**Background**
Owners and small yards often have to shift a light trailer by hand, on a drive or round a storage yard. The tongue is too heavy to carry. They need a hand-pulled trailer dolly: a wheeled frame with a hitch ball and a handle. The trailer's own jack or blocks hold the tongue while it is coupled.

**Goals**
- Carry a tongue load of 800 lb (3.56 kN), and 1.5 times that without yielding.
- The user bears none of the tongue load and can turn the dolly sharply without lifting it.
- Withstand a 400 N push or pull at the handle and 150 N sideways.
- Ball centre no higher than 460 mm at its lowest, adjustable upward by at least 100 mm in steps of at most 45 mm.
- Ball movable fore and aft to at least three places over at least 70 mm, to suit different tongue loads.
- Both adjustments made without tools, with the ball unloaded.
- Hands at 650 to 900 mm above the ground.

**Constraints**
- Fits 2 in couplers to SAE J684.
- Firm, level ground, including paving and fine gravel. The trailer is chocked when parked.
- Stored outdoors in rain, often unused for months, and must then be ready at once.
- Overall width at most 850 mm; mass at most 22 kg.
- Ships knocked down, with no piece or welded group longer than 850 mm.
- 4,000 a year.
- The maker is a general metal-products firm that can machine, cast, form, cut, join and finish metal, with outside suppliers of mouldings, forgings, stock and standard parts.

**Design reasoning**

**Where the tongue load goes**

The ball carries 3.56 kN, or 5.34 kN at the proof load. The user may carry none of it, and the ball has to move at least 70 mm fore and aft.

Two wheels and a handle would be the lightest layout. But even with the 70 mm of travel centred on the axle, and hands about 920 mm behind it, the user holds 3,560 × 35 / 920 = 135 N at each end. So I add a third wheel, a swivel caster under the handle. Two fixed wheels take most of the load, and the caster takes the rest and lets the dolly turn.

The swivel axis stands 472 mm behind the axle, with 60 mm of trail, so the wheelbase runs from 412 to 532 mm. The ball stands 89 to 170 mm behind the axle. The caster's share is then 89/532 to 170/412, or 17 to 41 percent.

A hard push tries to lift the caster. With 400 N at 769 mm against a ball at 417 mm, it loses 400 × 352 / 532 = 265 N. At the rated load it has at least 595 N to lose from. With a light tongue the user moves the ball back.

**A frame that comes apart**

A handle welded to the frame would make one piece about 955 mm long, over the 850 mm shipping limit. I divide the dolly into axle, base frame and handle. The axle is the longest, at 738 mm over its stubs.

The axle is a 38 × 38 × 2.5 tube. At the rated load each main wheel carries up to 1,482 N, 313 mm from the middle. At the upright bolts, 28 mm out, the proof load gives 1.5 × 1,482 × 285 / 2,740 = 231 MPa through the drilled section. S235 would have no margin, so the frame tubes are S355. Sleeves inside the beam take the bolts' clamping.

The handle joins a short stub on the frame. A 32 × 19 mm bar lies inside both tubes, and four M10 bolts draw it against their upper walls. I also allow for a user who leans 785 N on the grips. At the bar's first hole below the joint that gives 785 × 510 / 1,294 = 309 MPa, so the bar is S355 too.

**Getting over the caster**

The caster needs height, while the rail should stay low to keep the ball low. A riser leaning 30° climbs from the rail to an arm above the caster. Its foot sees 1,138 N × 265 mm / 3,650 mm³ = 83 MPa at the rated load. The swinging wheel clears the rail's end by about 18 mm.

Riser and handle meet the arm only 22 mm apart, so the arm's walls pass the handle's moment between them. The arm therefore has a 4 mm wall and tight corners, and the grooves along those corners are filled with weld.

**Setting the ball without tools**

A screw jack would give any height, even under load. But the trailer already has a jack, and the screw would still need two guiding tubes against the pull on the ball. Those two tubes and a pin are enough.

A 50 mm post slides in a 57 mm one, with 1 mm of play on each side before coating. Four holes at 38 mm pitch give 114 mm of travel. The 16 mm pin works in double shear at only 5,340 / (2 × 201) = 13 MPa. Pressure on the 2.5 mm walls is higher, at 5,340 / (2 × 2.5 × 16) = 67 MPa.

The outer post stands on a saddle that straddles the 50 mm rail. Two 12 mm pins, 54 mm apart, go through two of six holes at 27 mm pitch, which gives four places over 81 mm. The saddle's web rests on the rail, so the tongue load doesn't hang on these pins.

**Wheels that can be left alone**

Air tyres would ride more softly, but they go flat over months of storage. I use solid polyurethane foam: 305 mm main wheels for gravel, and a 203 mm caster wheel that fits under the arm.

Each wheel has two pressed rim halves on a turned hub. The main wheels' halves stand 18 mm apart at the hub and meet further out, which braces the wheel against side loads. The main wheels turn separately, so the dolly can pivot.

In the caster head, 23 balls of 8 mm carry the thrust between hardened tracks, though the parts list doesn't call for case-hardening yet. A 51104 thrust bearing under the crown resists tilting. Neither hardened piece is welded. The contact pressure, estimated at up to 3,500 MPa over a stone, has still to be tested.

**What 4,000 a year pays for**

Frame tubes are sawn, drilled, MIG-welded in jigs and powder-coated. This asks for stock sections, drains, and play that allows for the coat. Most plates are laser-cut, and the saddle and fork legs are then bent. The bracket is sawn from angle.

Rims are different. The main wheels need 16,000 halves a year and the caster wheels 8,000, so drawing dies pay. The stub axles are turned from tube, and their bearing seats stay uncoated because they have only 0.04 mm of clearance.

The ball, bearings, loose balls, fasteners and R-clips are bought. The ball screws through a 10 mm cap into a thick nut welded beneath it.

**Putting it together**

The stubs are welded up first, then the axle, frame, handle and posts, and all are coated. Rims are welded to hubs, tyres foamed on and bearings pressed in. The caster head is stacked and its kingpin riveted.

The frame is bolted to the axle and the caster to its pad. Main wheels go on between washers, held by split pins. The splice bar and handle follow, then the outer post with its pins, and last the inner post.

**Check against the brief**

- **Load, 3.56 kN and 1.5 times that:** to be tested. The axle's 231 MPa is below the 355 MPa yield of S355, but the riser's mitred ends and the saddle need a proof load on the first dolly.
- **No load on the user, sharp turns:** met at the rated load. Leaving out the dolly's own weight, a 400 N push can lift the caster when the tongue load is below about 1.6 kN and the ball is low and in its front place. The rear place lowers this to 0.83 kN, so the buyer must still say how light a tongue can be.
- **Handle forces:** to be tested. A 400 N pull gives 400 × 460 / 2,013 = 91 MPa at the handle's foot, and 150 N sideways gives 150 × 739 / 2,575 = 43 MPa. The same pull at the raised ball loads the saddle, whose local stress is uncertain.
- **Ball height:** met, 417.5 mm at the lowest (at most 460) and about 530 mm at the highest (at least 100 more), once the pin's play is taken up, in steps of about 38 mm (at most 45).
- **Fore and aft:** met, four places over 81 mm, against three over 70 mm.
- **No tools:** met, with three pins and R-clips.
- **Hand height:** met, 769 mm, within 650 to 900 mm.
- **Coupler:** met by a 2 in ball to SAE J684.
- **Ground:** rolling on gravel is to be tested.
- **Rain and storage:** the tyres need no air and the tubes drain. Bearing shields are the only wheel seals, so outdoor life is to be tested.
- **Width:** met, 738 mm of 850 mm.
- **Mass:** met, 18.3 kg of 22 kg.
- **Shipping length:** met, 738 mm of 850 mm.

Some weak spots stay open. The outer post's side walls stand over the saddle's bends, so weld must fill grooves up to 3.7 mm deep. At the top setting only 58 mm of inner post stays in its sleeve, where it can rock by about 2° before coating, and no stop keeps an unpinned post from lifting out. Closer guides and a stop have still to be drawn. The coat between saddle and rail will scuff, so a wear strip must be added there. The handle isn't braced for long carriage on a vehicle and should come off first.

design.py (build123d, millimetres) builds the pieces and their assembly, and ends with product, the parts list, where each made piece names the folder of its shop programs. Part 1 of 2:

FILE: design.py
"""Three-wheel trailer dolly for a tongue load of 800 lb. The axle lies along x, the handle rises toward +y."""
from math import cos, degrees, radians, sin, sqrt, tan

from build123d import *


TONGUE_LOAD, HAND_PULL, HAND_STEER = 3560, 400, 150  # newtons

# Stock: tubes as width, depth, wall. Post and handle are precision tube with the inside seam trimmed. Weld beads are left out
FRAME_TUBE, RAIL_TUBE, HANDLE_TUBE, POST_TUBE = (38, 38, 2.5), (50, 50, 3), (38, 25, 2.5), (57, 57, 2.5)
FRAME, RAIL, POST = FRAME_TUBE[0], RAIL_TUBE[0], POST_TUBE[0]
ARM_TUBE, ARM_CORNER = (FRAME, FRAME, 4), 5  # hot-finished, with tight corners; riser and handle both bear on its thick wall
PLATE_T, DRAIN_D = 5, 6  # every tube that takes in rain has a drain
FRAME_END, RAIL_END, END_T, END_R = FRAME - FRAME_TUBE[2], RAIL - RAIL_TUBE[2], 3, 4  # end plates leave a ledge for a corner weld
BOLT_D, BOLT_HOLE, WASHER_T, LOCK_WASHER_T = 10, 11, 2, 2.2  # M10

# Wheels. A rim line is the tyre's side of one rim half, as (radius, height above the wheel's middle)
TYRE_R, TYRE_W, CROWN_R, TREAD_DEPTH, TREAD_COUNT = 152.5, 84, 56, 2.5, 36
CROWN_ARC, RIB_AT, RIB_H, SIDE_BULGE = 34, 0.58, 1, 3
TREAD_ROWS, TREAD_ROW, GROOVE_ANGLE = 4, 12.5, 42  # rows from the middle to each shoulder; degrees
GROOVE, HOOK, SHOULDER_GROOVE, SIPE = (17, 5.5), (8, 3.2), 4, 1.5
GROOVE_DRAFT = 30  # lets the tread leave a mould of four segments
RIM_CONE = [(26.1, 9), (28.5, 9)]  # the halves spread at the hub and brace the wheel against side loads
RIM_LINE = [(44, 0), (57, 0), (63, 14), (74, 16), (76.2, 30), (82, 30), (86.5, 28)]  # 6 in bead seat
CASTER_R, CASTER_W, CASTER_CROWN_R, CASTER_GROOVES = 101.5, 62, 42, 40
CASTER_RIM_LINE = [(20.1, 0), (47, 0), (50.8, 23), (57, 23), (61, 21)]  # 4 in bead seat
RIM_T, RIM_BEND = 1.5, 3
HUB_L, HUB_D, CASTER_HUB_D, HUB_CHAMFER = 84, 52, 40, 0.5
DIMPLE_AT, DIMPLE_DEPTH, DIMPLE_D = 22, 1.2, 6
BEARING, CASTER_BEARING = (25, 47), (12, 35)
BEARING_SEAT, BEARING_FLANGE, BEARING_NOSE, BEARING_GRIP = 12, 2, 1, 0.03  # the flanges trap them, so the seats grip lightly
WHEEL_L = HUB_L + 2 * (BEARING_FLANGE + BEARING_NOSE)
SPACER_D, SPACER_BORE, SPACER_L = 18, 13, HUB_L - 2 * BEARING_SEAT

# Axle
BEAM_L, AXLE_Z, BEAM_DRAIN_X = 520, TYRE_R, 170
UPRIGHT_BOLT_X, LEVEL_BOLT_X = 28, 44
SLEEVE_D, SLEEVE_HOLE, SLEEVE_SINK, SLEEVE_L = 15, 15.5, 18, FRAME - FRAME_TUBE[2]  # bear the bolts' pull at 45 Nm
STUB_BORE, STUB_D, STUB_OUT, STUB_CHAMFER = 18, BEARING[0] - 0.04, 106, 1
STUB_TUBE_D, STUB_IN, STUB_PAD, PLUG_WELD_D = FRAME - 2 * (FRAME_TUBE[2] + END_T), 70, 24, 10
STUB_PLATE_HOLE, STUB_PAD_AT = STUB_TUBE_D + 0.4, STUB_PAD / 2 - STUB_IN
AXLE_WASHER, END_PLAY, SPLIT_PIN_D, SPLIT_PIN_HOLE = (25, 44, 4), 1, 2.8, 3.2
SHOULDER_X = BEAM_L / 2 + END_T
WHEEL_X = SHOULDER_X + AXLE_WASHER[2] + END_PLAY + WHEEL_L / 2
SPLIT_PIN_AT = 2 * AXLE_WASHER[2] + END_PLAY + WHEEL_L + SPLIT_PIN_D / 2

# Base frame
BRACKET_L, BRACKET_TOP, BRACKET_BACK = 120, 40, 50
RAIL_Y, RAIL_L, RAIL_TOP = FRAME / 2 + PLATE_T, 268, AXLE_Z + FRAME / 2 + PLATE_T
RAIL_Z = RAIL_TOP - RAIL / 2
RAIL_HOLES, RAIL_PITCH, FIRST_HOLE_Y = 6, 27, 62
RISER_Y, RISER_LEAN = 267, 30
ARM_Y, ARM_L, ARM_Z = 299, 226, 271
RISER_L = (ARM_Z - RAIL_TOP) / cos(radians(RISER_LEAN))
CASTER_Y, PAD, CASTER_BOLTS = 472, (100, 104), 76  # 3 in square caster bolt pattern

# Handle
HANDLE_Y, HANDLE_LEAN, HANDLE_STUB_L, HANDLE_L = 344, 51.5, 103, 636
SPLICE_BOLTS = (16, 56)  # from the joint
SPLICE_BAR, SPLICE_BAR_R = (32, 19, 170), 2  # round-edged flat that fills the tube's bore to 1 mm
CROSSBAR_D, CROSSBAR_WALL, CROSSBAR_L = 20, 2, 244
GRIP_X, GRIP_L, GRIP_END_R = 21, 105, 7
GRIP_BORE, GRIP_DEPTH = CROSSBAR_D - 0.6, CROSSBAR_L / 2 - GRIP_X  # stretched over the crossbar
GRIP_RIBS, GRIP_RIB = 8, 0.5  # a straight knurl that bites on the crossbar when it is wet
GRIP_SHAPE = [(12.5, 0), (13, 12), (15, 40), (14.3, 60), (13.3, 78), (14.6, 89), (16.3, 98)]  # radius, length

# Post
POST_Y, POST_L = FIRST_HOLE_Y + 3 * RAIL_PITCH, 172
SADDLE_L, SADDLE_W, SADDLE_DROP, CORNER_R = 92, RAIL + 1.5, 45, 3
POST_Z, POST_DRAIN_Z = RAIL_TOP + PLATE_T, DRAIN_D / 2 + 1
INNER_POST_L, CAP_T, CAP_HOLE = 184, 10, 20
HEIGHT_PIN_AT, HEIGHT_HOLES, HEIGHT_PITCH = 146, 4, 38
CAP_Z = POST_Z + INNER_POST_L
HEIGHT_PIN = dict(d=16, tip=53, straight=82, radius=26, angle=60, leg=26, hole=4.5, hole_turn=90)
SADDLE_PIN = dict(d=12, tip=48, straight=79, radius=20, angle=50, leg=16, hole=3, hole_turn=0)
PIN_PLAY, PIN_CHAMFER, CLIP_X = 1, 1.5, 36

# Hitch ball: 2 in to SAE J684; a 1-1/2 in spanner takes its flats
BALL_D, BALL_Z, BALL_TOP, NECK_D, NECK_Z, NECK_R = 50.8, 42, 64.5, 28, 20, 8
FLANGE_D, FLANGE_FLATS, FLANGE_T = 44, 38, 7
SHANK_D, SHANK_PITCH, SHANK_L, RELIEF_D, RELIEF_L, SHANK_CHAMFER = 19.05, 25.4 / 16, 32, 16.8, 5, 1.5  # 3/4-16 UNF
WELD_NUT = (28.6, 20.6)  # thick nut

# Caster, with heights from the top of its plate. Each line is the underside of a pressing
CASTER_Z, TRAIL, CASTER_POSE = ARM_Z - PLATE_T, 60, -16
HEAD_T, CROWN_D = 4, 86
UPPER_BALL, UPPER_ROW, UPPER_COUNT, RACE_T, RACE_BORE = 8, 31, 23, 2.5, 21
TRACK_R, TRACK_FLANK, TRACK_RUN = 4.2, 30, 6.4  # the pressed ball tracks: radius, angle of their flanks, width to the next crest
# The lower row is a 51104 thrust bearing, which hangs under the crown instead of nesting in it
THRUST_BORE, THRUST_OD, THRUST_H, THRUST_HB, THRUST_R, THRUST_BALL, THRUST_N = 20, 35, 10, 21, 0.3, 5.556, 13
DISH_DEPTH, HEAD_PLAY, PIERCED_PLAY = 5, 0.3, 0.3
DISH_Z, RACE_Z = -HEAD_T - DISH_DEPTH, -HEAD_T - UPPER_BALL - RACE_T
CROWN_Z = RACE_Z - PLATE_T
THRUST_Z = CROWN_Z - HEAD_PLAY - THRUST_H
KINGPIN_D, KINGPIN_HEAD, KINGPIN_TAIL, KINGPIN_RIVET = THRUST_BORE - 0.03, (30, 3), 14, (20, 4)
LEG_W, LEG_LEAN, LEG_END, LEG_CORNER, LEG_BEND_AT, LEG_BEND, LEG_BEND_R = 38, 22, 20, 10, 112, 30, 20
CASTER_AXLE_D, CASTER_AXLE_L, CASTER_AXLE_THREAD, CASTER_AXLE_HOLE, CASTER_WASHER_T = 12, 120, 30, 12.5, 2.5  # M12
CASTER_AXLE_Z = CASTER_R - CASTER_Z
LEG_TOP_SLOPE = tan(radians(LEG_LEAN)) / cos(radians(LEG_BEND))
LEG_TOP = ((CROWN_Z - CASTER_AXLE_Z) / cos(radians(LEG_LEAN)) - LEG_BEND_AT - (LEG_BEND_R + PLATE_T) * sin(radians(LEG_BEND))) / cos(radians(LEG_BEND))

ON_FLOOR = (Align.CENTER, Align.CENTER, Align.MIN)


def tube(section, length, start=0, end=0, corner=None):
    """Welded steel tube along z, with its ends mitred about x."""
    width, depth, wall = section
    corner = corner or 2 * wall
    with BuildPart() as part:
        with BuildSketch(Plane.XY.offset(-depth)):
            RectangleRounded(width, depth, corner)
            RectangleRounded(width - 2 * wall, depth - 2 * wall, corner - wall, mode=Mode.SUBTRACT)
        extrude(amount=length + 2 * depth)
        split(bisect_by=Plane.XY.rotated((start, 0, 0)), keep=Keep.TOP)
        split(bisect_by=Plane(Pos(0, 0, length) * Rot(end, 0, 0)), keep=Keep.BOTTOM)
    return part.part


def ring(bore, outside, height):
    with BuildPart() as part:
        Cylinder(outside / 2, height, align=ON_FLOOR)
        Hole(bore / 2)
    return part.part


def square_plate(size):
    with BuildPart() as plate:
        with BuildSketch():
            RectangleRounded(size, size, END_R)
        extrude(amount=END_T)
    return plate.part


def across_x(*heights, x=0):
    return Locations(*[Location((x, 0, z), (0, 90, 0)) for z in heights])


def across_y(*heights, y=0):
    return Locations(*[Location((0, y, z), (90, 0, 0)) for z in heights])


def sheet_line(points, thickness, inside_r):
    """One face of a pressing, from its axis outward, with the metal on its left: every bend has the same inside radius."""
    turns = [(b[0] - a[0]) * (c[1] - b[1]) - (b[1] - a[1]) * (c[0] - b[0]) for a, b, c in zip(points, points[1:], points[2:])]
    with BuildLine() as line:
        FilletPolyline(points, radius=[inside_r + thickness * (turn > 0) for turn in turns])
    return line.wire()


def pressing(points, thickness, inside_r):
    with BuildPart() as part:
        with BuildSketch(Plane.XZ):
            with BuildLine():
                add(sheet_line(points, thickness, inside_r))
                offset(amount=thickness, side=Side.LEFT)
            make_face()
        revolve(axis=Axis.Z)
    return part.part


# Axle

UPRIGHT_AT, LEVEL_AT, PLUG_WELDS_AT, BEAM_DRAINS_AT = ([BEAM_L / 2 - x, BEAM_L / 2 + x] for x in (UPRIGHT_BOLT_X, LEVEL_BOLT_X, SHOULDER_X + STUB_PAD_AT, BEAM_DRAIN_X))


def make_axle_beam():
    """Its top is -x and its back +y. The sleeves go in through these walls, under the bracket."""
    with BuildPart() as beam:
        add(tube(FRAME_TUBE, BEAM_L))
        with Locations(*[Location((-FRAME / 2, 0, z), (0, -90, 0)) for z in UPRIGHT_AT], *[Location((0, FRAME / 2, z), (-90, 0, 0)) for z in LEVEL_AT]):
            Hole(BOLT_HOLE / 2)
            CounterSinkHole(SLEEVE_HOLE / 2, SLEEVE_SINK / 2, FRAME / 2, 90)  # takes the weld
        with across_x(*PLUG_WELDS_AT, x=FRAME / 2):  # filled by the welds to the stub pads
            Hole(PLUG_WELD_D / 2, FRAME / 2)
        with across_x(*BEAM_DRAINS_AT, x=FRAME / 2):
            Hole(DRAIN_D / 2, FRAME / 2)
    return beam.part


def make_crush_sleeve():
    return ring(BOLT_HOLE, SLEEVE_D, SLEEVE_L)


def make_stub_axle():
    with BuildPart() as stub:
        Cylinder(STUB_D / 2, STUB_OUT, align=ON_FLOOR)
        with Locations((0, 0, -STUB_IN)):
            Cylinder(STUB_TUBE_D / 2, STUB_IN, align=ON_FLOOR)
        Hole(STUB_BORE / 2)
        chamfer(stub.edges().group_by(Axis.Z)[-1], STUB_CHAMFER)
        with across_y(SPLIT_PIN_AT):
            Hole(SPLIT_PIN_HOLE / 2)
    return stub.part


def make_stub_plate():
    """Welded to the stub from behind, toward its four corners, and then onto the beam's end in a jig that holds both stubs in line."""
    with BuildPart() as plate:
        add(square_plate(FRAME_END))
        Hole(STUB_PLATE_HOLE / 2)
    return plate.part


def make_stub_pad():
    """Carries the stub's inner end on the beam's floor. Nothing has to fit the bore, whose seam lies at the top."""
    return square_plate(STUB_PAD)


# Base frame

def make_bracket():
    """Angle 50 x 40 x 5 along z, with its heel on the axis."""
    with BuildPart() as bracket:
        with BuildSketch():  # its root radius, which the beam's corner clears, is left out
            Rectangle(BRACKET_BACK, PLATE_T, align=Align.MIN)
            Rectangle(PLATE_T, BRACKET_TOP, align=Align.MIN)
        extrude(amount=BRACKET_L / 2, both=True)
        with Locations((0, RAIL_Y, 0)), across_x(-UPRIGHT_BOLT_X, UPRIGHT_BOLT_X):
            Hole(BOLT_HOLE / 2)
        with Locations((RAIL_Y, 0, 0)), across_y(-LEVEL_BOLT_X, LEVEL_BOLT_X):
            Hole(BOLT_HOLE / 2)
    return bracket.part


RAIL_HOLES_AT = [FIRST_HOLE_Y - RAIL_Y + k * RAIL_PITCH for k in range(RAIL_HOLES)]


def make_rail():
    with BuildPart() as rail:
        add(tube(RAIL_TUBE, RAIL_L))
        with across_x(*RAIL_HOLES_AT):
            Hole((SADDLE_PIN["d"] + PIN_PLAY) / 2)
        with across_y(RISER_Y - RAIL_Y):  # drains riser and rail
            Hole(DRAIN_D / 2)
    return rail.part


def make_rail_end():
    return square_plate(RAIL_END)


def make_riser():
    return tube(FRAME_TUBE, RISER_L, RISER_LEAN, RISER_LEAN)


ARM_DRAINS_AT = {-1: HANDLE_Y - ARM_Y, 1: RISER_Y + RISER_L * sin(radians(RISER_LEAN)) - ARM_Y}  # in the top wall and in the floor


def make_caster_arm():
    """Its top is -y. Each drain lies on the axis of the tube that covers it, where the handle's pull bends the wall least."""
    with BuildPart() as arm:
        add(tube(ARM_TUBE, ARM_L, corner=ARM_CORNER))
        for side, at in ARM_DRAINS_AT.items():
            with Locations(Location((0, side * FRAME / 2, at), (-side * 90, 0, 0))):  # drains handle and arm into the riser
                Hole(DRAIN_D / 2, FRAME / 2)
    return arm.part


def make_arm_end():
    return square_plate(FRAME_END)


def make_caster_pad():
    with BuildPart() as pad:
        with BuildSketch():
            RectangleRounded(*PAD, CORNER_R)
            with GridLocations(CASTER_BOLTS, CASTER_BOLTS, 2, 2):
                Circle(BOLT_HOLE / 2, mode=Mode.SUBTRACT)
        extrude(amount=PLATE_T)
    return pad.part


# Handle

def make_handle_stub():
    with BuildPart() as stub:
        add(tube(HANDLE_TUBE, HANDLE_STUB_L, start=HANDLE_LEAN))
        with across_y(*[HANDLE_STUB_L - s for s in SPLICE_BOLTS], y=-HANDLE_TUBE[1] / 2):
            Hole(BOLT_HOLE / 2, HANDLE_TUBE[1] / 2)
    return stub.part


def make_handle_tube():
    with BuildPart() as handle:
        add(tube(HANDLE_TUBE, HANDLE_L))
        with across_y(*SPLICE_BOLTS, y=-HANDLE_TUBE[1] / 2):
            Hole(BOLT_HOLE / 2, HANDLE_TUBE[1] / 2)
        with across_x(HANDLE_L):  # notch for the crossbar
            Hole(CROSSBAR_D / 2)
    return handle.part


def make_crossbar():
    return ring(CROSSBAR_D - 2 * CROSSBAR_WALL, CROSSBAR_D, CROSSBAR_L)


SPLICE_HOLES = sorted(side * s for side in (-1, 1) for s in SPLICE_BOLTS)


def make_splice_bar():
    with BuildPart() as bar:
        Box(*SPLICE_BAR)
        fillet(bar.edges().filter_by(Axis.Z), SPLICE_BAR_R)
        with across_y(*SPLICE_HOLES):  # tapped M10
            Hole(BOLT_D / 2)
    return bar.part


def make_grip():
    with BuildPart() as grip:
        with BuildSketch(Plane.XZ):
            with BuildLine():
                swell = Spline(GRIP_SHAPE, tangents=[(0, 1), (0, 1)])
                end = JernArc(swell @ 1, (0, 1), GRIP_END_R, 90)
                Polyline(end @ 1, (0, GRIP_L), (0, 0), swell @ 0)
            make_face()
        revolve(axis=Axis.Z)
        Hole(GRIP_BORE / 2, GRIP_DEPTH)
        with PolarLocations(GRIP_BORE / 2, GRIP_RIBS):
            Cylinder(GRIP_RIB, GRIP_DEPTH, align=ON_FLOOR)
    return grip.part


# Post

def make_saddle():
    """Its web lies on z = 0, and its cheeks hang beside the rail."""
    with BuildPart() as saddle:
        with BuildSketch(Plane.XZ):
            with Locations((0, -SADDLE_DROP)):
                RectangleRounded(SADDLE_W + 2 * PLATE_T, 2 * (SADDLE_DROP + PLATE_T), 2 * PLATE_T)
                RectangleRounded(SADDLE_W, 2 * SADDLE_DROP, PLATE_T, mode=Mode.SUBTRACT)
        extrude(amount=SADDLE_L / 2, both=True)
        split(bisect_by=Plane.XY.offset(-SADDLE_DROP))
        fillet(saddle.edges().filter_by(Axis.X).group_by(Axis.Z)[0], CORNER_R)
        with Locations((0, -RAIL_PITCH, 0), (0, RAIL_PITCH, 0)), across_x(-RAIL / 2):
            Hole((SADDLE_PIN["d"] + PIN_PLAY) / 2)
    return saddle.part


def make_outer_post():
    with BuildPart() as post:
        add(tube(POST_TUBE, POST_L))
        with across_x(HEIGHT_PIN_AT):
            Hole((HEIGHT_PIN["d"] + PIN_PLAY) / 2)
        with Locations(Location((0, POST / 2, POST_DRAIN_Z), (-90, 0, 0))):  # drain in the back wall; the foot's weld stops on each side of it
            Hole(DRAIN_D / 2, POST / 2)
    return post.part


HEIGHT_HOLES_AT = [HEIGHT_PIN_AT - k * HEIGHT_PITCH for k in range(HEIGHT_HOLES)]


def make_inner_post():
    with BuildPart() as post:
        add(tube(RAIL_TUBE, INNER_POST_L))
        with across_x(*HEIGHT_HOLES_AT):
            Hole((HEIGHT_PIN["d"] + PIN_PLAY) / 2)
    return post.part


def make_post_cap():
    with BuildPart() as cap:
        with BuildSketch():
            RectangleRounded(POST, POST, CORNER_R)
            Circle(CAP_HOLE / 2, mode=Mode.SUBTRACT)
        extrude(amount=CAP_T)
    return cap.part


def make_pin(d, tip, straight, radius, angle, leg, hole, hole_turn):
    """Along x, with its tip at -x and its handle bent toward -y."""
    with BuildPart() as pin:
        with BuildLine() as path:
            shank = Line((-tip, 0), (straight - tip, 0))
            bend = JernArc(shank @ 1, (1, 0), radius, -angle)
            PolarLine(bend @ 1, leg, -angle)
        with BuildSketch(Plane.YZ.offset(-tip)):
            Circle(d / 2)
        sweep(path=path.line)
        chamfer([face.edge() for face in pin.faces().filter_by(GeomType.PLANE)], PIN_CHAMFER)
        with Locations(Location((-CLIP_X, 0, 0), (90 - hole_turn, 0, 0))):
            Hole(hole / 2)
    return pin.part


def make_height_pin():
    return make_pin(**HEIGHT_PIN)


def make_saddle_pin():
    return make_pin(**SADDLE_PIN)


# Wheels, about z

def rim(line):
    with BuildPart() as half:
        add(pressing(line, RIM_T, RIM_BEND))
        Cylinder(line[-1][0], HUB_L, mode=Mode.INTERSECT)  # trimmed edge
    return half.part


def make_rim_half():
    return rim(RIM_CONE + RIM_LINE)


def make_caster_rim_half():
    return rim(CASTER_RIM_LINE)


def hub(outside, bearing):
    with BuildPart() as part:
        Cylinder(outside / 2, HUB_L)
        Hole((bearing[1] - BEARING_GRIP) / 2)
        chamfer(part.edges().filter_by(GeomType.CIRCLE).group_by(SortBy.RADIUS)[0], HUB_CHAMFER)
    return part.part


def make_hub():
    with BuildPart() as part:
        add(hub(HUB_D, BEARING))
        with PolarLocations(0, 2), across_y(-DIMPLE_AT, DIMPLE_AT, y=DIMPLE_DEPTH - HUB_D / 2):
            Cone(0, DIMPLE_D / 2, 0.3 * DIMPLE_D, align=ON_FLOOR, mode=Mode.SUBTRACT)
    return part.part


def make_caster_hub():
    return hub(CASTER_HUB_D, CASTER_BEARING)


def make_caster_spacer():
    return ring(SPACER_BORE, SPACER_D, SPACER_L)


def tread_line(lip, radius, width, crown_r):
    """From the middle of the tread, over crown and shoulder, to the rib on the side."""
    with BuildLine() as line:
        crown = CenterArc((radius - crown_r, 0), crown_r, 0, CROWN_ARC)
        TangentArc(crown @ 1, (lip[0] + RIB_AT * (radius - lip[0]), width / 2 - RIB_H), tangent=crown % 1)
    return line.wire()


def tyre_body(rim_line, *sizes):
    """Solid foam from the rim to the tread."""
    seat, tread = sheet_line(rim_line, RIM_T, RIM_BEND).edges(), tread_line(rim_line[-1], *sizes)
    with BuildPart() as body:
        with BuildSketch(Plane.XZ):
            with BuildLine():
                add([*seat[1:], *tread.edges()])
                rib = Polyline(tread @ 1, *[tread @ 1 + Vector(-k * RIB_H, rise * RIB_H) for k, rise in ((1, 1), (2, 1), (3, 0))])
                SagittaArc(rib @ 1, rim_line[-1], -SIDE_BULGE)
                Line(seat[0] @ 1, tread @ 0)
            make_face()
            mirror(about=Plane.XZ)
        revolve(axis=Axis.Z)
    return body.part


def shoulder_groove(tread, start, width, depth):
    """Cuts the upper shoulder from this share of the tread line on, and runs out before the rib."""
    sunk = [tread @ at + (tread % at).rotate(Axis.Z, 90) * by for at, by in ((start, depth), ((start + 0.97) / 2, depth), (0.97, 0.5))]
    with BuildPart() as groove:
        with BuildSketch(Plane.XZ):
            with BuildLine():
                ThreePointArc(sunk)
                Polyline(sunk[2], sunk[2] + Vector(0, 10), (sunk[0].X + 20, sunk[2].Y + 10), sunk[0] + Vector(20, 0), sunk[0])
            make_face()
        extrude(amount=width / 2, both=True)
    return groove.part


def crossed_grooves(row):
    """One cross, sunk into the crown. Even rows stand half a pitch on, and the last row ends at the shoulder."""
    with BuildPart() as cross:
        with BuildSketch():
            Rectangle(*GROOVE, rotation=GROOVE_ANGLE)
            Rectangle(*GROOVE, rotation=-GROOVE_ANGLE)
            if row == TREAD_ROWS - 1:
                split(bisect_by=Plane.XZ.offset(-2))
        extrude(amount=-TREAD_DEPTH - 0.2)
        draft(cross.faces().filter_by(Plane.XY, reverse=True), Plane.XY, -GROOVE_DRAFT)
    crown = Rot(0, 0, (row + 1) % 2 * 180 / TREAD_COUNT) * Pos(TYRE_R - CROWN_R, 0, 0) * Rot(0, -row * TREAD_ROW, 0)
    return crown * Location(Plane.YZ.offset(CROWN_R + 0.2)) * cross.part

def make_tyre():
    """Flat-free 4.10/3.50-6. Crossed grooves leave diamonds with tie bars between them, and siped shoulder lugs."""
    sizes = TYRE_R, TYRE_W, CROWN_R
    tread = tread_line(RIM_LINE[-1], *sizes)
    with BuildPart() as pitch:
        add([crossed_grooves(row) for row in range(TREAD_ROWS)])
        add(shoulder_groove(tread, 0.62, SHOULDER_GROOVE, TREAD_DEPTH - 0.5))
        with PolarLocations(0, 2, 0.4 * 360 / TREAD_COUNT, 0.2 * 360 / TREAD_COUNT, endpoint=True):
            add(shoulder_groove(tread, 0.75, SIPE, SIPE))
        mirror(about=Plane.XY)
    with BuildPart() as tyre:
        add(tyre_body(RIM_LINE, *sizes))
        with PolarLocations(0, TREAD_COUNT, 90 / TREAD_COUNT):
            add(pitch.part, mode=Mode.SUBTRACT)
    return tyre.part


def make_caster_tyre():
    """Flat-free 2.50-4, with a centre rib and hooked shoulder grooves."""
    sizes = CASTER_R, CASTER_W, CASTER_CROWN_R
    with BuildPart() as groove:
        add(shoulder_groove(tread_line(CASTER_RIM_LINE[-1], *sizes), 0.25, HOOK[1], TREAD_DEPTH))
        with BuildSketch(Plane.YZ.offset(CASTER_R - TREAD_DEPTH - 0.5)), Locations((1.5, 9.5)):
            SlotOverall(*HOOK, rotation=-GROOVE_ANGLE)
        extrude(amount=2 * TREAD_DEPTH)
        mirror(about=Plane.XY)
    with BuildPart() as tyre:
        add(tyre_body(CASTER_RIM_LINE, *sizes))
        with PolarLocations(0, CASTER_GROOVES, 180 / CASTER_GROOVES):
            add(groove.part, mode=Mode.SUBTRACT)
    return tyre.part


# Caster

def ball_tracks():
    """The lines of top plate and race. Each has a groove round the balls with a crest on one side, and the race ends in a rim that holds the grease."""
    slope, past, back = tan(radians(TRACK_FLANK)), 1 / cos(radians(TRACK_FLANK)) - 1, TRACK_R + RACE_T
    top, bottom = -HEAD_T + TRACK_R * past, RACE_Z - back * past  # where the flanks would meet
    plate = [((KINGPIN_TAIL + PIERCED_PLAY) / 2, DISH_Z), (UPPER_ROW - (top - DISH_Z) / slope, DISH_Z), (UPPER_ROW, top),
             (UPPER_ROW + TRACK_RUN, top - TRACK_RUN * slope), (UPPER_ROW + 2 * TRACK_RUN - TRACK_R * past / slope, -HEAD_T), (PAD[1], -HEAD_T)]
    race = [(RACE_BORE / 2, RACE_Z), (UPPER_ROW - 2 * TRACK_RUN + back * past / slope, RACE_Z), (UPPER_ROW - TRACK_RUN, bottom + TRACK_RUN * slope),
            (UPPER_ROW + back, bottom - back * slope), (UPPER_ROW + back, RACE_Z + back + 0.5)]
    return plate, race


TOP_PLATE_LINE, RACE_LINE = ball_tracks()


def make_top_plate():
    with BuildPart() as plate:
        add(pressing(TOP_PLATE_LINE, HEAD_T, TRACK_R))
        with BuildSketch():
            RectangleRounded(*PAD, 8)
        extrude(amount=CROWN_Z, mode=Mode.INTERSECT)
        with GridLocations(CASTER_BOLTS, CASTER_BOLTS, 2, 2):
            Hole(BOLT_HOLE / 2)
    return plate.part


def make_upper_race():
    """A hard shell that lies on the crown, so that the welded fork stays soft and tough."""
    return pressing(RACE_LINE, RACE_T, TRACK_R)


def make_crown():
    """Flat, with a land for the legs' welds below the plate's nuts. Its greased bore takes side loads to the kingpin."""
    return ring(THRUST_BORE + PIERCED_PLAY, CROWN_D, PLATE_T)


def make_kingpin():
    """As riveted over the top plate. Its shoulder sets the play of both ball rows."""
    with BuildPart() as pin:
        for d, bottom, top in ((KINGPIN_HEAD[0], THRUST_Z - KINGPIN_HEAD[1], THRUST_Z), (KINGPIN_D, THRUST_Z, DISH_Z),
                               (KINGPIN_TAIL, DISH_Z, -DISH_DEPTH), (KINGPIN_RIVET[0], -DISH_DEPTH, KINGPIN_RIVET[1] - DISH_DEPTH)):
            with Locations((0, 0, bottom)):
                Cylinder(d / 2, top - bottom, align=ON_FLOOR)
        fillet(pin.edges().sort_by(Axis.Z)[-1], 2)
    return pin.part


def make_fork_leg(side):
    """Its inner face lies on z = 0, with the axle hole at the origin; it runs along x and bends in toward -z."""
    lean, bend = radians(LEG_LEAN), radians(LEG_BEND)
    with BuildPart() as leg:
        with BuildSketch(Plane.XZ):
            with BuildLine():
                lower = Line((-LEG_END, 0), (LEG_BEND_AT, 0))
                knee = JernArc(lower @ 1, (1, 0), LEG_BEND_R, -LEG_BEND)
                PolarLine(knee @ 1, LEG_TOP + LEG_W, -LEG_BEND)
                offset(amount=PLATE_T, side=Side.LEFT)
            make_face()
        extrude(amount=LEG_W / 2, both=True)
        chamfer(leg.edges().filter_by(Axis.Z).group_by(Axis.X)[0], LEG_CORNER)
        Hole(CASTER_AXLE_HOLE / 2)
        along = Vector(cos(bend), 0, -sin(bend))  # the top's outer edge lies on the crown; the square cut opens inward as the weld's groove
        split(bisect_by=Plane(Vector((knee @ 1).X, 0, (knee @ 1).Y) + along * LEG_TOP, z_dir=along + Vector(0, side * LEG_TOP_SLOPE, 0)), keep=Keep.BOTTOM)
    return leg.part


# Bought parts

def hexagon(flats, height):
    with BuildPart() as part:
        with BuildSketch():
            RegularPolygon(flats / 2, 6, major_radius=False)
        extrude(amount=height)
        Cone(flats / 2 + 1.7 * height, flats / 2, height, align=ON_FLOOR, mode=Mode.INTERSECT)
    return part.part


def make_bolt(d, length, flats, head):
    with BuildPart() as bolt:
        add(hexagon(flats, head))
        with Locations((0, 0, -length)):
            Cylinder(d / 2, length, align=ON_FLOOR)
        chamfer(bolt.edges().sort_by(Axis.Z)[0], 0.6)
    return bolt.part


def make_lock_nut(d, flats, height, collar):
    with BuildPart() as nut:
        add(hexagon(flats, height))
        with Locations((0, 0, height)):
            Cone(0.47 * flats, 0.4 * flats, collar, align=ON_FLOOR)
        Hole(d / 2)
    return nut.part


def ball_outline():
    """From the rim of the flat crown, over the ball and through the neck, to the flange."""
    r = BALL_D / 2
    centre = Vector(NECK_D / 2 + NECK_R, BALL_Z - sqrt((r + NECK_R) ** 2 - (NECK_D / 2 + NECK_R) ** 2))
    under = Vector(0, BALL_Z) + (centre - Vector(0, BALL_Z)) * r / (r + NECK_R)
    with BuildLine() as outline:
        ball = ThreePointArc((sqrt(r * r - (BALL_TOP - BALL_Z) ** 2), BALL_TOP), (r, BALL_Z), under)
        neck = TangentArc(under, (NECK_D / 2, centre.Y), tangent=ball % 1)
        TangentArc(neck @ 1, (FLANGE_D / 2, FLANGE_T), tangent=(0, -1))
    return outline.wire()


def make_hitch_ball():
    with BuildPart() as ball:
        with BuildSketch(Plane.XZ):
            with BuildLine():
                add(outline := ball_outline())
                Polyline(outline @ 1, (FLANGE_D / 2, 0), (RELIEF_D / 2, 0), (RELIEF_D / 2, -RELIEF_L), (SHANK_D / 2, -RELIEF_L),
                         (SHANK_D / 2, SHANK_CHAMFER - SHANK_L), (SHANK_D / 2 - SHANK_CHAMFER, -SHANK_L), (0, -SHANK_L), (0, BALL_TOP), outline @ 0)
            make_face()
        revolve(axis=Axis.Z)
        with Locations((0, -FLANGE_FLATS / 2 - 5, 0), (0, FLANGE_FLATS / 2 + 5, 0)):  # spanner flats
            Box(FLANGE_D, 10, NECK_Z, align=ON_FLOOR, mode=Mode.SUBTRACT)
    return ball.part


def make_weld_nut():
    with BuildPart() as nut:
        add(hexagon(*WELD_NUT))
        Hole(SHANK_D / 2)
    return nut.part


def make_lock_washer():
    with BuildPart() as washer:
        add(ring(10.2, 18.1, LOCK_WASHER_T))
        with Locations(Location((9, 0, 1), (30, 0, 0))):
            Box(9, 0.5, 9, mode=Mode.SUBTRACT)
    return washer.part


def make_bearing_inner(bore, outside):
    """The hub's end is z = 0; the inner ring stands proud of the flange."""
    with BuildPart() as inner:
        with Locations((0, 0, -BEARING_SEAT)):
            add(ring(bore, bore + 7, BEARING_SEAT + BEARING_FLANGE + BEARING_NOSE))
        with Locations((0, 0, 3 - BEARING_SEAT)):
            add(ring(bore, bore + 12, BEARING_SEAT - 6))
    return inner.part


def make_bearing_outer(bore, outside):
    with BuildPart() as outer:
        add(ring(bore + 8, outside + 3, BEARING_FLANGE))
        with Locations((0, 0, -BEARING_SEAT)):
            add(ring(bore + 8, outside, BEARING_SEAT))
        with Locations((0, 0, -BEARING_SEAT / 2)):
            Cylinder(bore / 2 + 6.05, BEARING_SEAT - 5.9, mode=Mode.SUBTRACT)
    return outer.part


def thrust_helper(bore, outside):
    with BuildPart() as washer:
        Cylinder(outside / 2, (THRUST_H - 0.55 * THRUST_BALL) / 2, align=(Align.CENTER, Align.CENTER, Align.MIN))
        Cylinder(bore / 2, THRUST_H, mode=Mode.SUBTRACT)
        fillet(washer.edges().filter_by(GeomType.CIRCLE).group_by(Axis.Z)[0], THRUST_R)
        with Locations((0, 0, THRUST_H / 2 + 0.02 * THRUST_BALL - 0.02)):
            Torus((THRUST_BORE + THRUST_OD) / 4, 0.52 * THRUST_BALL, mode=Mode.SUBTRACT)  # the groove that the balls run in
    return washer.part


def make_thrust_housing_washer():
    return thrust_helper(THRUST_HB, THRUST_OD)


def make_thrust_balls():
    with BuildPart() as balls:
        Cylinder((THRUST_BORE + THRUST_OD) / 4 + 0.58 * THRUST_BALL, 0.35 * THRUST_BALL)  # the cage
        Cylinder((THRUST_BORE + THRUST_OD) / 4 - 0.58 * THRUST_BALL, THRUST_H, mode=Mode.SUBTRACT)
        with PolarLocations((THRUST_BORE + THRUST_OD) / 4, THRUST_N):
            Sphere(THRUST_BALL / 2)
    return Pos(0, 0, THRUST_H / 2) * balls.part


def make_thrust_shaft_washer():
    return Location((0, 0, THRUST_H), (180, 0, 0)) * thrust_helper(THRUST_BORE, THRUST_OD - 0.2)


def make_r_clip(d, length, pin):
    """DIN 11024, as it sits sprung open on a pin along z; its straight leg lies along x."""
    grip, loop, bend, y = (pin + d) / 2 + 0.05, 2.4 * d, 2 * d, 3.2 * d
    x = sqrt((grip + bend) ** 2 - y ** 2)
    back = -x - sqrt((bend + loop) ** 2 - (y - loop) ** 2)
    f, g, tip = loop / (loop + bend), grip / (grip + bend), length + back - loop - d / 2
    with BuildPart() as clip:
        with BuildLine() as wire:
            last = Line((tip, 0), (back, 0))
            for point in ((back - f * (x + back), loop + f * (y - loop)), (-g * x, g * y), (g * x, g * y), (x + 0.77 * bend, y - 0.64 * bend)):
                last = TangentArc(last @ 1, point, tangent=last % 1)
        with BuildSketch(Plane.YZ.offset(tip)):
            Circle(d / 2)
        sweep(path=wire.line)
    return clip.part


def make_split_pin(d=SPLIT_PIN_D, tail=5, eye=5.6, eye_h=6.4, opened=60):
    """ISO 1234 of half-round wire, along z through the stub axle, with its legs opened behind it."""
    gap, r = 0.01 * d, STUB_D / 2
    inside, centre = (eye - d) / 2 + gap, eye_h - eye / 2
    foot_r = (centre ** 2 + gap ** 2 - inside ** 2) / (2 * (inside - gap))
    x, z = (foot_r + gap) * inside / (foot_r + inside), r + foot_r * centre / (foot_r + inside)
    with BuildPart() as pin:
        with BuildSketch(Plane.XY.offset(r)) as wire:
            Circle(d / 2)
            split(bisect_by=Plane.YZ.offset(gap))
        with BuildLine(Plane.XZ) as leg:
            shank = Line((gap, r), (gap, -r))
            bend = JernArc(shank @ 1, (0, -1), d, opened)
            PolarLine(bend @ 1, tail, opened - 90)
        with BuildLine(Plane.XZ) as half_eye:
            foot = TangentArc((gap, r), (x, z), tangent=(0, 1))
            TangentArc((x, z), (0, r + centre + inside), tangent=foot % 1)
        sweep(wire.sketch, leg.line)
        sweep(wire.sketch, half_eye.line)
        mirror(about=Plane.YZ)
    return pin.part


if __name__ == "__main__":
    SIDES, ALONG_Y, FLIP = (-1, 1), Rot(-90, 0, 0), Rot(180, 0, 0)
    FACES = (Location(), FLIP)
    stubs = [Pos(side * SHOULDER_X, 0, TYRE_R) * Rot(0, side * 90, 0) for side in SIDES]
    wheels = [Pos(side * WHEEL_X, 0, TYRE_R) * Rot(0, side * 90, 0) for side in SIDES]
    handle_foot = Pos(0, HANDLE_Y, ARM_Z + FRAME) * Rot(-HANDLE_LEAN, 0, 0)
    splice = handle_foot * Pos(0, 0, HANDLE_STUB_L)
    crossbar = splice * Pos(0, 0, HANDLE_L)
    post, cap = Pos(0, POST_Y, POST_Z), Pos(0, POST_Y, CAP_Z)
    height_pin = post * Pos(0, 0, HEIGHT_PIN_AT) * Rot(10, 0, 0)
    saddle_pins = [Pos(0, POST_Y + side * RAIL_PITCH, RAIL_Z) for side in SIDES]
    in_pin = Pos(-CLIP_X, 0, 0) * Rot(0, 90, 0)
    caster = Pos(0, CASTER_Y, CASTER_Z)
    fork = caster * Rot(0, 0, CASTER_POSE)
    thrust = fork * Pos(0, 0, THRUST_Z + THRUST_H) * FLIP
    caster_wheel = fork * Pos(TRAIL, 0, CASTER_AXLE_Z) * Rot(90, 0, 0)
    leg_seats = [caster_wheel * Rot(0, 0, 90 + LEG_LEAN) * face * Pos(0, 0, WHEEL_L / 2) for face in FACES]
    # where each bolt's washer lies
    axle_bolts = [*(Pos(side * UPRIGHT_BOLT_X, 0, RAIL_TOP) for side in SIDES), *(Pos(side * LEVEL_BOLT_X, RAIL_Y, AXLE_Z) * ALONG_Y for side in SIDES)]
    splice_bolts = [splice * Pos(0, -HANDLE_TUBE[1] / 2, s) * Rot(90, 0, 0) for s in SPLICE_HOLES]
    caster_bolts = [caster * place * Pos(0, 0, -HEAD_T) * FLIP for place in GridLocations(CASTER_BOLTS, CASTER_BOLTS, 2, 2).locations]

    stub_axle, stub_plate, grip, saddle_pin = make_stub_axle(), make_stub_plate(), make_grip(), make_saddle_pin()
    rim_half, caster_rim_half, wheel_hub, tyre = make_rim_half(), make_caster_rim_half(), make_hub(), make_tyre()
    long_bolt, short_bolt, nut = make_bolt(BOLT_D, 60, 16, 6.4), make_bolt(BOLT_D, 25, 16, 6.4), make_lock_nut(BOLT_D, 16, 8.4, 3)
    washer, lock_washer, axle_washer = ring(10.5, 20, WASHER_T), make_lock_washer(), ring(*AXLE_WASHER)
    upper_ball, stub_pad, arm_end = Sphere(UPPER_BALL / 2), make_stub_pad(), make_arm_end()
    saddle_clip, split_pin, sleeve = make_r_clip(2.5, 45, SADDLE_PIN["d"]), make_split_pin(), make_crush_sleeve()
    hub_ends = [face * Pos(0, 0, HUB_L / 2) for face in FACES]

    assembly = Compound(children=[
        Pos(-BEAM_L / 2, 0, AXLE_Z) * Rot(0, 90, 0) * make_axle_beam(),  # Axle beam-1
        *[stub * stub_axle for stub in stubs],  # Stub axle
        *[stub * Pos(0, 0, -END_T) * stub_plate for stub in stubs],  # Stub plate
        *[Pos(side * (SHOULDER_X + STUB_PAD_AT), 0, AXLE_Z - STUB_TUBE_D / 2 - END_T) * stub_pad for side in SIDES],  # Stub pad
        *[seat * Pos(0, 0, -PLATE_T - SLEEVE_L) * sleeve for seat in axle_bolts],  # Crush sleeve
        Pos(0, RAIL_Y, RAIL_TOP) * Rot(0, -90, 0) * Rot(0, 0, 180) * make_bracket(),  # Bracket-1
        Pos(0, RAIL_Y, RAIL_Z) * ALONG_Y * make_rail(),  # Rail-1
        Pos(0, RISER_Y, RAIL_TOP) * Rot(-RISER_LEAN, 0, 0) * make_riser(),  # Riser-1
        Pos(0, ARM_Y, ARM_Z + FRAME / 2) * ALONG_Y * make_caster_arm(),  # Caster arm-1
        caster * make_caster_pad(),  # Caster pad-1
        handle_foot * make_handle_stub(),  # Handle stub-1
        *[Pos(0, ARM_Y + ARM_L / 2, ARM_Z + FRAME / 2) * ALONG_Y * face * Pos(0, 0, ARM_L / 2) * arm_end for face in FACES],  # Arm end
        Pos(0, RAIL_Y + RAIL_L, RAIL_Z) * ALONG_Y * make_rail_end(),  # Rail end-1
        splice * Pos(0, HANDLE_TUBE[2] + (SPLICE_BAR[1] - HANDLE_TUBE[1]) / 2, 0) * make_splice_bar(),  # Splice bar-1
        splice * make_handle_tube(),  # Handle tube-1
        crossbar * Pos(-CROSSBAR_L / 2, 0, 0) * Rot(0, 90, 0) * make_crossbar(),  # Crossbar-1
        *[crossbar * Pos(side * GRIP_X, 0, 0) * Rot(0, side * 90, 0) * grip for side in SIDES],  # Grip
        Pos(0, POST_Y, RAIL_TOP) * make_saddle(),  # Saddle-1
        post * make_outer_post(),  # Outer post-1
        post * make_inner_post(),  # Inner post-1
        cap * make_post_cap(),  # Post cap-1
        cap * FLIP * make_weld_nut(),  # Weld nut-1
        cap * Pos(0, 0, CAP_T) * Rot(0, 0, 50) * make_hitch_ball(),  # Hitch ball-1
        height_pin * make_height_pin(),  # Height pin-1
        height_pin * in_pin * make_r_clip(4, 78, HEIGHT_PIN["d"]),  # Height clip-1
        *[pin * Rot(90, 0, 0) * saddle_pin for pin in saddle_pins],  # Saddle pin
        *[pin * in_pin * saddle_clip for pin in saddle_pins],  # Saddle clip
        *[wheel * wheel_hub for wheel in wheels],  # Hub
        *[wheel * face * rim_half for wheel in wheels for face in FACES],  # Rim half
        *[wheel * tyre for wheel in wheels],  # Tyre
        *[wheel * end * make_bearing_outer(*BEARING) for wheel in wheels for end in hub_ends],  # Bearing outer
        *[wheel * end * make_bearing_inner(*BEARING) for wheel in wheels for end in hub_ends],  # Bearing inner
        *[stub * Pos(0, 0, z) * axle_washer for stub in stubs for z in (AXLE_WASHER[2] + END_PLAY + WHEEL_L, 0)],  # Axle washer
        *[stub * Pos(0, 0, SPLIT_PIN_AT) * Rot(90, 0, 0) * split_pin for stub in stubs],  # Split pin
        caster * make_top_plate(),  # Top plate-1
        caster * make_kingpin(),  # Kingpin-1
        *[fork * Pos(0, 0, -HEAD_T - UPPER_BALL / 2) * place * upper_ball for place in PolarLocations(UPPER_ROW, UPPER_COUNT).locations],  # Upper ball
        fork * make_upper_race(),  # Upper race-1
        fork * Pos(0, 0, CROWN_Z) * make_crown(),  # Crown-1
        thrust * make_thrust_housing_washer(),  # Thrust housing washer-1
        thrust * make_thrust_balls(),  # Thrust balls-1
        thrust * make_thrust_shaft_washer(),  # Thrust shaft washer-1
        leg_seats[0] * make_fork_leg(-1),  # Left leg-1
        leg_seats[1] * make_fork_leg(1),  # Right leg-1
        caster_wheel * make_caster_hub(),  # Caster hub-1
        *[caster_wheel * face * caster_rim_half for face in FACES],  # Caster rim half
        caster_wheel * make_caster_tyre(),  # Caster tyre-1
        *[caster_wheel * end * make_bearing_outer(*CASTER_BEARING) for end in hub_ends],  # Caster bearing outer
        *[caster_wheel * end * make_bearing_inner(*CASTER_BEARING) for end in hub_ends],  # Caster bearing inner
        caster_wheel * Pos(0, 0, -SPACER_L / 2) * make_caster_spacer(),  # Caster spacer-1
        leg_seats[1] * Pos(0, 0, PLATE_T) * make_bolt(CASTER_AXLE_D, CASTER_AXLE_L, 18, 7.5),  # Caster axle-1

        leg_seats[0] * Pos(0, 0, PLATE_T) * ring(13, 24, CASTER_WASHER_T),  # Caster washer-1
        leg_seats[0] * Pos(0, 0, PLATE_T + CASTER_WASHER_T) * make_lock_nut(CASTER_AXLE_D, 18, 10.8, 3.6),  # Caster nut-1
        *[seat * washer for seat in axle_bolts + caster_bolts + splice_bolts],  # Washer
        *[seat * Pos(0, 0, WASHER_T) * long_bolt for seat in axle_bolts],  # Axle bolt
        *[seat * Pos(0, 0, -PLATE_T - FRAME) * FLIP * nut for seat in axle_bolts],  # Lock nut
        *[seat * Pos(0, 0, -HEAD_T - PLATE_T) * FLIP * short_bolt for seat in caster_bolts],  # Caster bolt
        *[seat * Pos(0, 0, WASHER_T) * nut for seat in caster_bolts],  # Lock nut
        *[seat * Pos(0, 0, WASHER_T) * lock_washer for seat in splice_bolts],  # Spring washer
        *[seat * Pos(0, 0, WASHER_T + LOCK_WASHER_T) * short_bolt for seat in splice_bolts],  # Splice bolt
    ])

    def copies(name, *numbers):
        return [f"{name}-{n}" for n in numbers]

    def made(material, finish, *names):
        return {name: {"folder": name.lower().replace(" ", "_"), "material": material, "finish": finish} for name in names}

    def bought(name, material="mild steel", finish="zinc steel", **more):
        return {"bought": name, "material": material, "finish": finish, **more}

    def put(names, way=None, travel=0, **more):
        return {"put": [names] if isinstance(names, str) else names, **({"from": list(way), "travel": travel} if way else {}), **more}

    def way(place, axis=(0, 0, 1)):
        return list((place * Pos(axis)).position - place.position)

    def wheel_parts(name, n):
        """Hub, rim halves, tyre, outer and inner bearing rings of one wheel."""
        hub, rim, tyre, outer, inner = ((name + part).capitalize() for part in ("hub", "rim half", "tyre", "bearing outer", "bearing inner"))
        return f"{hub}-{n}", copies(rim, 2 * n - 1, 2 * n), f"{tyre}-{n}", copies(outer, 2 * n - 1, 2 * n), copies(inner, 2 * n - 1, 2 * n)

    def wheel_body(hub, rims, tyre, outers, inners):
        return [hub, *rims, tyre, *outers]

    def wheel_joins(hub, rims, tyre, outers, inners):
        return [[*rims, "weld"], *([hub, rim, "weld"] for rim in rims), *([tyre, rim, "overmould"] for rim in rims), *([outer, hub, "press"] for outer in outers)]

    def wheel_steps(place, hub, rims, tyre, outers, inners, *spacer):
        out, back = way(place), way(place * FLIP)
        return [put(hub), put(rims[0], out, 60), put(rims[1], back, 60), put(tyre, out, 90),  # the tyre is not pushed on but foamed round the rim
                put([outers[0], inners[0]], out, 20), *(put(name, back, 90) for name in spacer), put([outers[1], inners[1]], back, 20)]

    X, Y, Z, LEFT, FRONT, DOWN = (1, 0, 0), (0, 1, 0), (0, 0, 1), (-1, 0, 0), (0, -1, 0), (0, 0, -1)
    left, right, small = wheel_parts("", 1), wheel_parts("", 2), wheel_parts("caster ", 1)
    upper_balls, thrust_parts = copies("Upper ball", *range(1, UPPER_COUNT + 1)), ["Thrust housing washer-1", "Thrust balls-1", "Thrust shaft washer-1"]
    pins = {"height": height_pin, "front": saddle_pins[0], "rear": saddle_pins[1]}
    LIFT, PIN_PULL, CLIP_PULL, ROLL = (HEIGHT_HOLES - 1) * HEIGHT_PITCH, 90, 48, 400
    REACH = [RAIL_Y + SADDLE_L / 2 - POST_Y, RISER_Y - FRAME / 2 / cos(radians(RISER_LEAN)) - SADDLE_L / 2 - POST_Y]

    product = {
        "name": "Three-wheel trailer dolly",
        "yearly": 4000,
        "pieces": {
            **made("structural steel S355", "black paint", "Axle beam", "Stub axle", "Crush sleeve", "Rail", "Riser", "Caster arm", "Handle stub", "Handle tube", "Outer post", "Inner post"),
            **made("mild steel S235", "black paint", "Stub plate", "Stub pad", "Bracket", "Rail end", "Arm end", "Caster pad", "Crossbar", "Saddle", "Post cap"),
            **made("structural steel S355", "zinc steel", "Splice bar", "Crown", "Left leg", "Right leg"),
            **made("mild steel S235", "zinc steel", "Height pin", "Saddle pin", "Caster spacer", "Top plate"),
            **made("steel DC01", "zinc steel", "Upper race"),
            **made("steel DC01", "white paint", "Rim half", "Caster rim half"),
            **made("mild steel S235", "white paint", "Hub", "Caster hub"),
            **made("foam", "black rubber", "Tyre", "Caster tyre"),  # microcellular polyurethane
            **made("TPE", "black plastic", "Grip"),
            "Kingpin": {"folder": "kingpin", "material": "mild steel S235", "finish": "zinc steel", "set": True},
            "Hitch ball": bought("trailer hitch ball 2 in, SAE J684 class 2, 3500 lb, shank 3/4-16 UNF x 1-1/4 in, chromed", "carbon steel", "chrome",
                                 threads=[{"male": True, "d": SHANK_D, "pitch": SHANK_PITCH, "from": [0, 0, -RELIEF_L], "to": [0, 0, -SHANK_L]}]),
            "Weld nut": bought("hexagon thick nut 3/4-16 UNF, ASME B18.2.2, 28.6 x 20.6, unplated", finish="black paint",
                               threads=[{"male": False, "d": SHANK_D, "pitch": SHANK_PITCH, "from": [0, 0, 0], "to": [0, 0, WELD_NUT[1]]}]),
            **{name: bought("flanged wheel ball bearing 25 x 47 x 15, shielded", "bearing steel", "steel") for name in ("Bearing outer", "Bearing inner")},
            **{name: bought("flanged wheel ball bearing 12 x 35 x 15, shielded", "bearing steel", "steel") for name in ("Caster bearing outer", "Caster bearing inner")},
            **{name: bought("thrust ball bearing 51104, 20 x 35 x 10", "bearing steel", "steel") for name in ("Thrust housing washer", "Thrust balls", "Thrust shaft washer")},
            "Caster axle": bought("hexagon bolt with plain shank ISO4014 M12 x 120, class 8.8, zinc-plated", "steel, class 8.8",
                                  threads=[{"male": True, "d": CASTER_AXLE_D, "pitch": 1.75, "from": [0, 0, CASTER_AXLE_THREAD - CASTER_AXLE_L], "to": [0, 0, -CASTER_AXLE_L]}]),
            "Height clip": bought("R-clip 4 mm, for 16 to 20 mm pin, DIN11024, zinc-plated", "spring steel", flexible=True),
            "Saddle clip": bought("R-clip 2.5 mm, for 9 to 13 mm pin, DIN11024, zinc-plated", "spring steel", flexible=True),
            "Split pin": bought("opened split pin ISO1234 3.2 x 32, in 25 mm pin, zinc-plated steel"),
            "Spring washer": bought("spring lock washer M10, DIN 127 B, 10.2 x 18.1 x 2.2", "spring steel"),
            **{name: {"bought": size, "finish": "zinc steel"} for name, size in {
                "Axle bolt": "ISO4017 M10x60", "Caster bolt": "ISO4017 M10x25", "Splice bolt": "ISO4017 M10x25", "Washer": "ISO7089 M10", "Lock nut": "ISO7040 M10",
                "Caster washer": "ISO7089 M12", "Caster nut": "ISO7040 M12", "Axle washer": "ISO7089 M24"}.items()},
            "Upper ball": {"bought": f"BALL {UPPER_BALL}"},
        },
        "bodies": {
            "frame": ["Axle beam-1"],
            "left wheel": wheel_body(*left),
            "right wheel": wheel_body(*right),
            "fork": ["Crown-1", "Upper race-1", "Left leg-1", "Right leg-1", "Caster axle-1", "Caster washer-1", "Caster nut-1", "Caster spacer-1", *small[4], *upper_balls],
            "lower row": thrust_parts[:2],  # loose under the crown, which carries it round by friction
            "caster wheel": wheel_body(*small),
            "outer post": ["Saddle-1", "Outer post-1"],
            "inner post": ["Inner post-1", "Post cap-1", "Weld nut-1", "Hitch ball-1"],
            "height pin": ["Height pin-1"], "front pin": ["Saddle pin-1"], "rear pin": ["Saddle pin-2"],
            "height clip": ["Height clip-1"], "front clip": ["Saddle clip-1"], "rear clip": ["Saddle clip-2"],
        },
        "joins": [  # MIG seams, made in jigs; the sleeves' are ground flush, the stub pads take plug welds; spot welds between rim halves
            *([host, f"{name}-{n}", "weld"] for n in (1, 2) for host in (f"Stub axle-{n}", "Axle beam-1") for name in ("Stub plate", "Stub pad")),
            *(["Axle beam-1", name, "weld"] for name in copies("Crush sleeve", 1, 2, 3, 4)),
            *(["Caster arm-1", name, "weld"] for name in copies("Arm end", 1, 2)),
            # riser and handle stub are welded all round to the arm, and the grooves along its corners are filled flush
            *([f"{a}-1", f"{b}-1", "weld"] for a, b in (
                ("Bracket", "Rail"), ("Rail", "Rail end"), ("Rail", "Riser"), ("Riser", "Caster arm"), ("Caster arm", "Caster pad"), ("Caster arm", "Handle stub"), ("Handle tube", "Crossbar"),
                ("Saddle", "Outer post"), ("Inner post", "Post cap"), ("Post cap", "Weld nut"), ("Crown", "Left leg"), ("Crown", "Right leg"))),
            *wheel_joins(*left), *wheel_joins(*right), *wheel_joins(*small),
            # the hitch ball is tightened to 150 Nm on thread locker; only its thread is listed
            ["Kingpin-1", "Top plate-1", "stake"],
            ["Grip-1", "Crossbar-1", "press"], ["Grip-2", "Crossbar-1", "press"],
        ],
        "joints": [  # the main wheels also float by their end play, and the pins can turn in their holes
            {"name": "left wheel", "type": "hinge", "on": "frame", "moves": "left wheel", "at": list(wheels[0].position), "axis": X},
            {"name": "right wheel", "type": "hinge", "on": "frame", "moves": "right wheel", "at": list(wheels[1].position), "axis": X},
            {"name": "swivel", "type": "hinge", "on": "frame", "moves": "fork", "at": [0, CASTER_Y, CASTER_Z + CROWN_Z], "axis": Z},
            {"name": "lower row", "type": "hinge", "on": "frame", "moves": "lower row", "at": list(thrust.position), "axis": Z},
            {"name": "caster wheel", "type": "hinge", "on": "fork", "moves": "caster wheel", "at": list(caster_wheel.position), "axis": way(caster_wheel)},
            {"name": "reach", "type": "slide", "on": "frame", "moves": "outer post", "at": [0, POST_Y, RAIL_Z], "axis": Y, "range": REACH, "lifts_off": True,  # once unpinned
             "after": {"front clip": CLIP_PULL, "rear clip": CLIP_PULL, "front pin": PIN_PULL, "rear pin": PIN_PULL}, "holds_by": ["Saddle pin-1", "Rail-1"]},
            {"name": "lift", "type": "slide", "on": "outer post", "moves": "inner post", "at": list(height_pin.position), "axis": Z, "range": [0, POST_L],  # pinned up to LIFT
             "after": {"height clip": CLIP_PULL, "height pin": PIN_PULL}, "comes_out": True, "holds_by": ["Height pin-1", "Inner post-1"]},
            *({"name": f"{name} pin", "type": "slide", "on": "outer post", "moves": f"{name} pin", "at": list(pin.position), "axis": X, "range": [0, PIN_PULL],
               "after": {f"{name} clip": CLIP_PULL}, "comes_out": True} for name, pin in pins.items()),
            *({"name": f"{name} clip", "type": "slide", "on": f"{name} pin", "moves": f"{name} clip", "at": list((pin * in_pin).position), "axis": way(pin),
               "range": [0, CLIP_PULL], "comes_out": True} for name, pin in pins.items()),
        ],
        "stops": [
            {"joint": "lift", "at": 0, "between": ["Inner post-1", "Saddle-1"]},
            {"joint": "reach", "at": REACH[0], "between": ["Saddle-1", "Bracket-1"]},
            {"joint": "reach", "at": REACH[1], "between": ["Saddle-1", "Riser-1"]},
        ],
        "bends": [["Height clip-1", "Height pin-1"], ["Saddle clip-1", "Saddle pin-1"], ["Saddle clip-2", "Saddle pin-2"]],
        "rolls": {"along": FRONT, "wheels": [["left wheel", "Tyre-1"], ["right wheel", "Tyre-2"]]},
        "carries": [{"on": ["Hitch ball-1"], "newtons": TONGUE_LOAD}],
        "spec": {"size": [738, 1091, 785], "grams": 18300, "loads": [
            {"on": "Hitch ball-1", "newtons": HAND_PULL, "way": FRONT},
            {"on": "Crossbar-1", "newtons": HAND_PULL, "way": Y}, {"on": "Crossbar-1", "newtons": HAND_STEER, "way": X}]},
        "order": [  # each weldment is coated before grips, tyre, bearings or ball go on; bearings, stubs and ball rows are greased
            *({"group": f"stub {n}", "steps": [put(f"Stub axle-{n}"), put(f"Stub plate-{n}", way(stub), 120), put(f"Stub pad-{n}", DOWN, 20)]}
              for n, stub in enumerate(stubs, 1)),
            {"group": "axle", "steps": [
                put("Axle beam-1"), put(copies("Crush sleeve", 1, 2), Z, 40), put(copies("Crush sleeve", 3, 4), Y, 40), put("@stub 1", LEFT, 80), put("@stub 2", X, 80)]},
            {"group": "base frame", "steps": [
                put("Rail-1"), put("Bracket-1", FRONT, 20), put("Rail end-1", Y, 20), put("Riser-1", Z, 20), put("Caster arm-1", Z, 20), put("Caster pad-1", DOWN, 20), put("Handle stub-1", Z, 20),
                put("Arm end-2", FRONT, 20), put("Arm end-1", Y, 20)]},
            {"group": "handle", "steps": [put("Handle tube-1"), put("Crossbar-1", way(splice), 30), put("Grip-1", LEFT, 110), put("Grip-2", X, 110)]},
            {"group": "outer post", "steps": [put("Saddle-1"), put("Outer post-1", Z, 20)]},
            {"group": "inner post", "steps": [put("Post cap-1"), put("Weld nut-1", DOWN, 20), put("Inner post-1", DOWN, 30), put("Hitch ball-1", Z, 40)]},
            {"group": "left wheel", "steps": wheel_steps(wheels[0], *left)},
            {"group": "right wheel", "steps": wheel_steps(wheels[1], *right)},
            {"group": "caster wheel", "steps": wheel_steps(caster_wheel, *small, "Caster spacer-1")},
            {"group": "fork", "steps": [put("Crown-1"), put(["Left leg-1", "Right leg-1"], DOWN, 20)]},

            {"group": "caster", "steps": [
                put("Top plate-1"), put(upper_balls, DOWN, 20), put("Upper race-1", DOWN, 20), put("@fork", DOWN, 20), put(thrust_parts, DOWN, 20), put("Kingpin-1", DOWN, 40),
                put("@caster wheel", DOWN, 130), put("Caster axle-1", way(leg_seats[1]), 130), put("Caster washer-1", way(leg_seats[0]), 30), put("Caster nut-1", way(leg_seats[0]), 30)]},
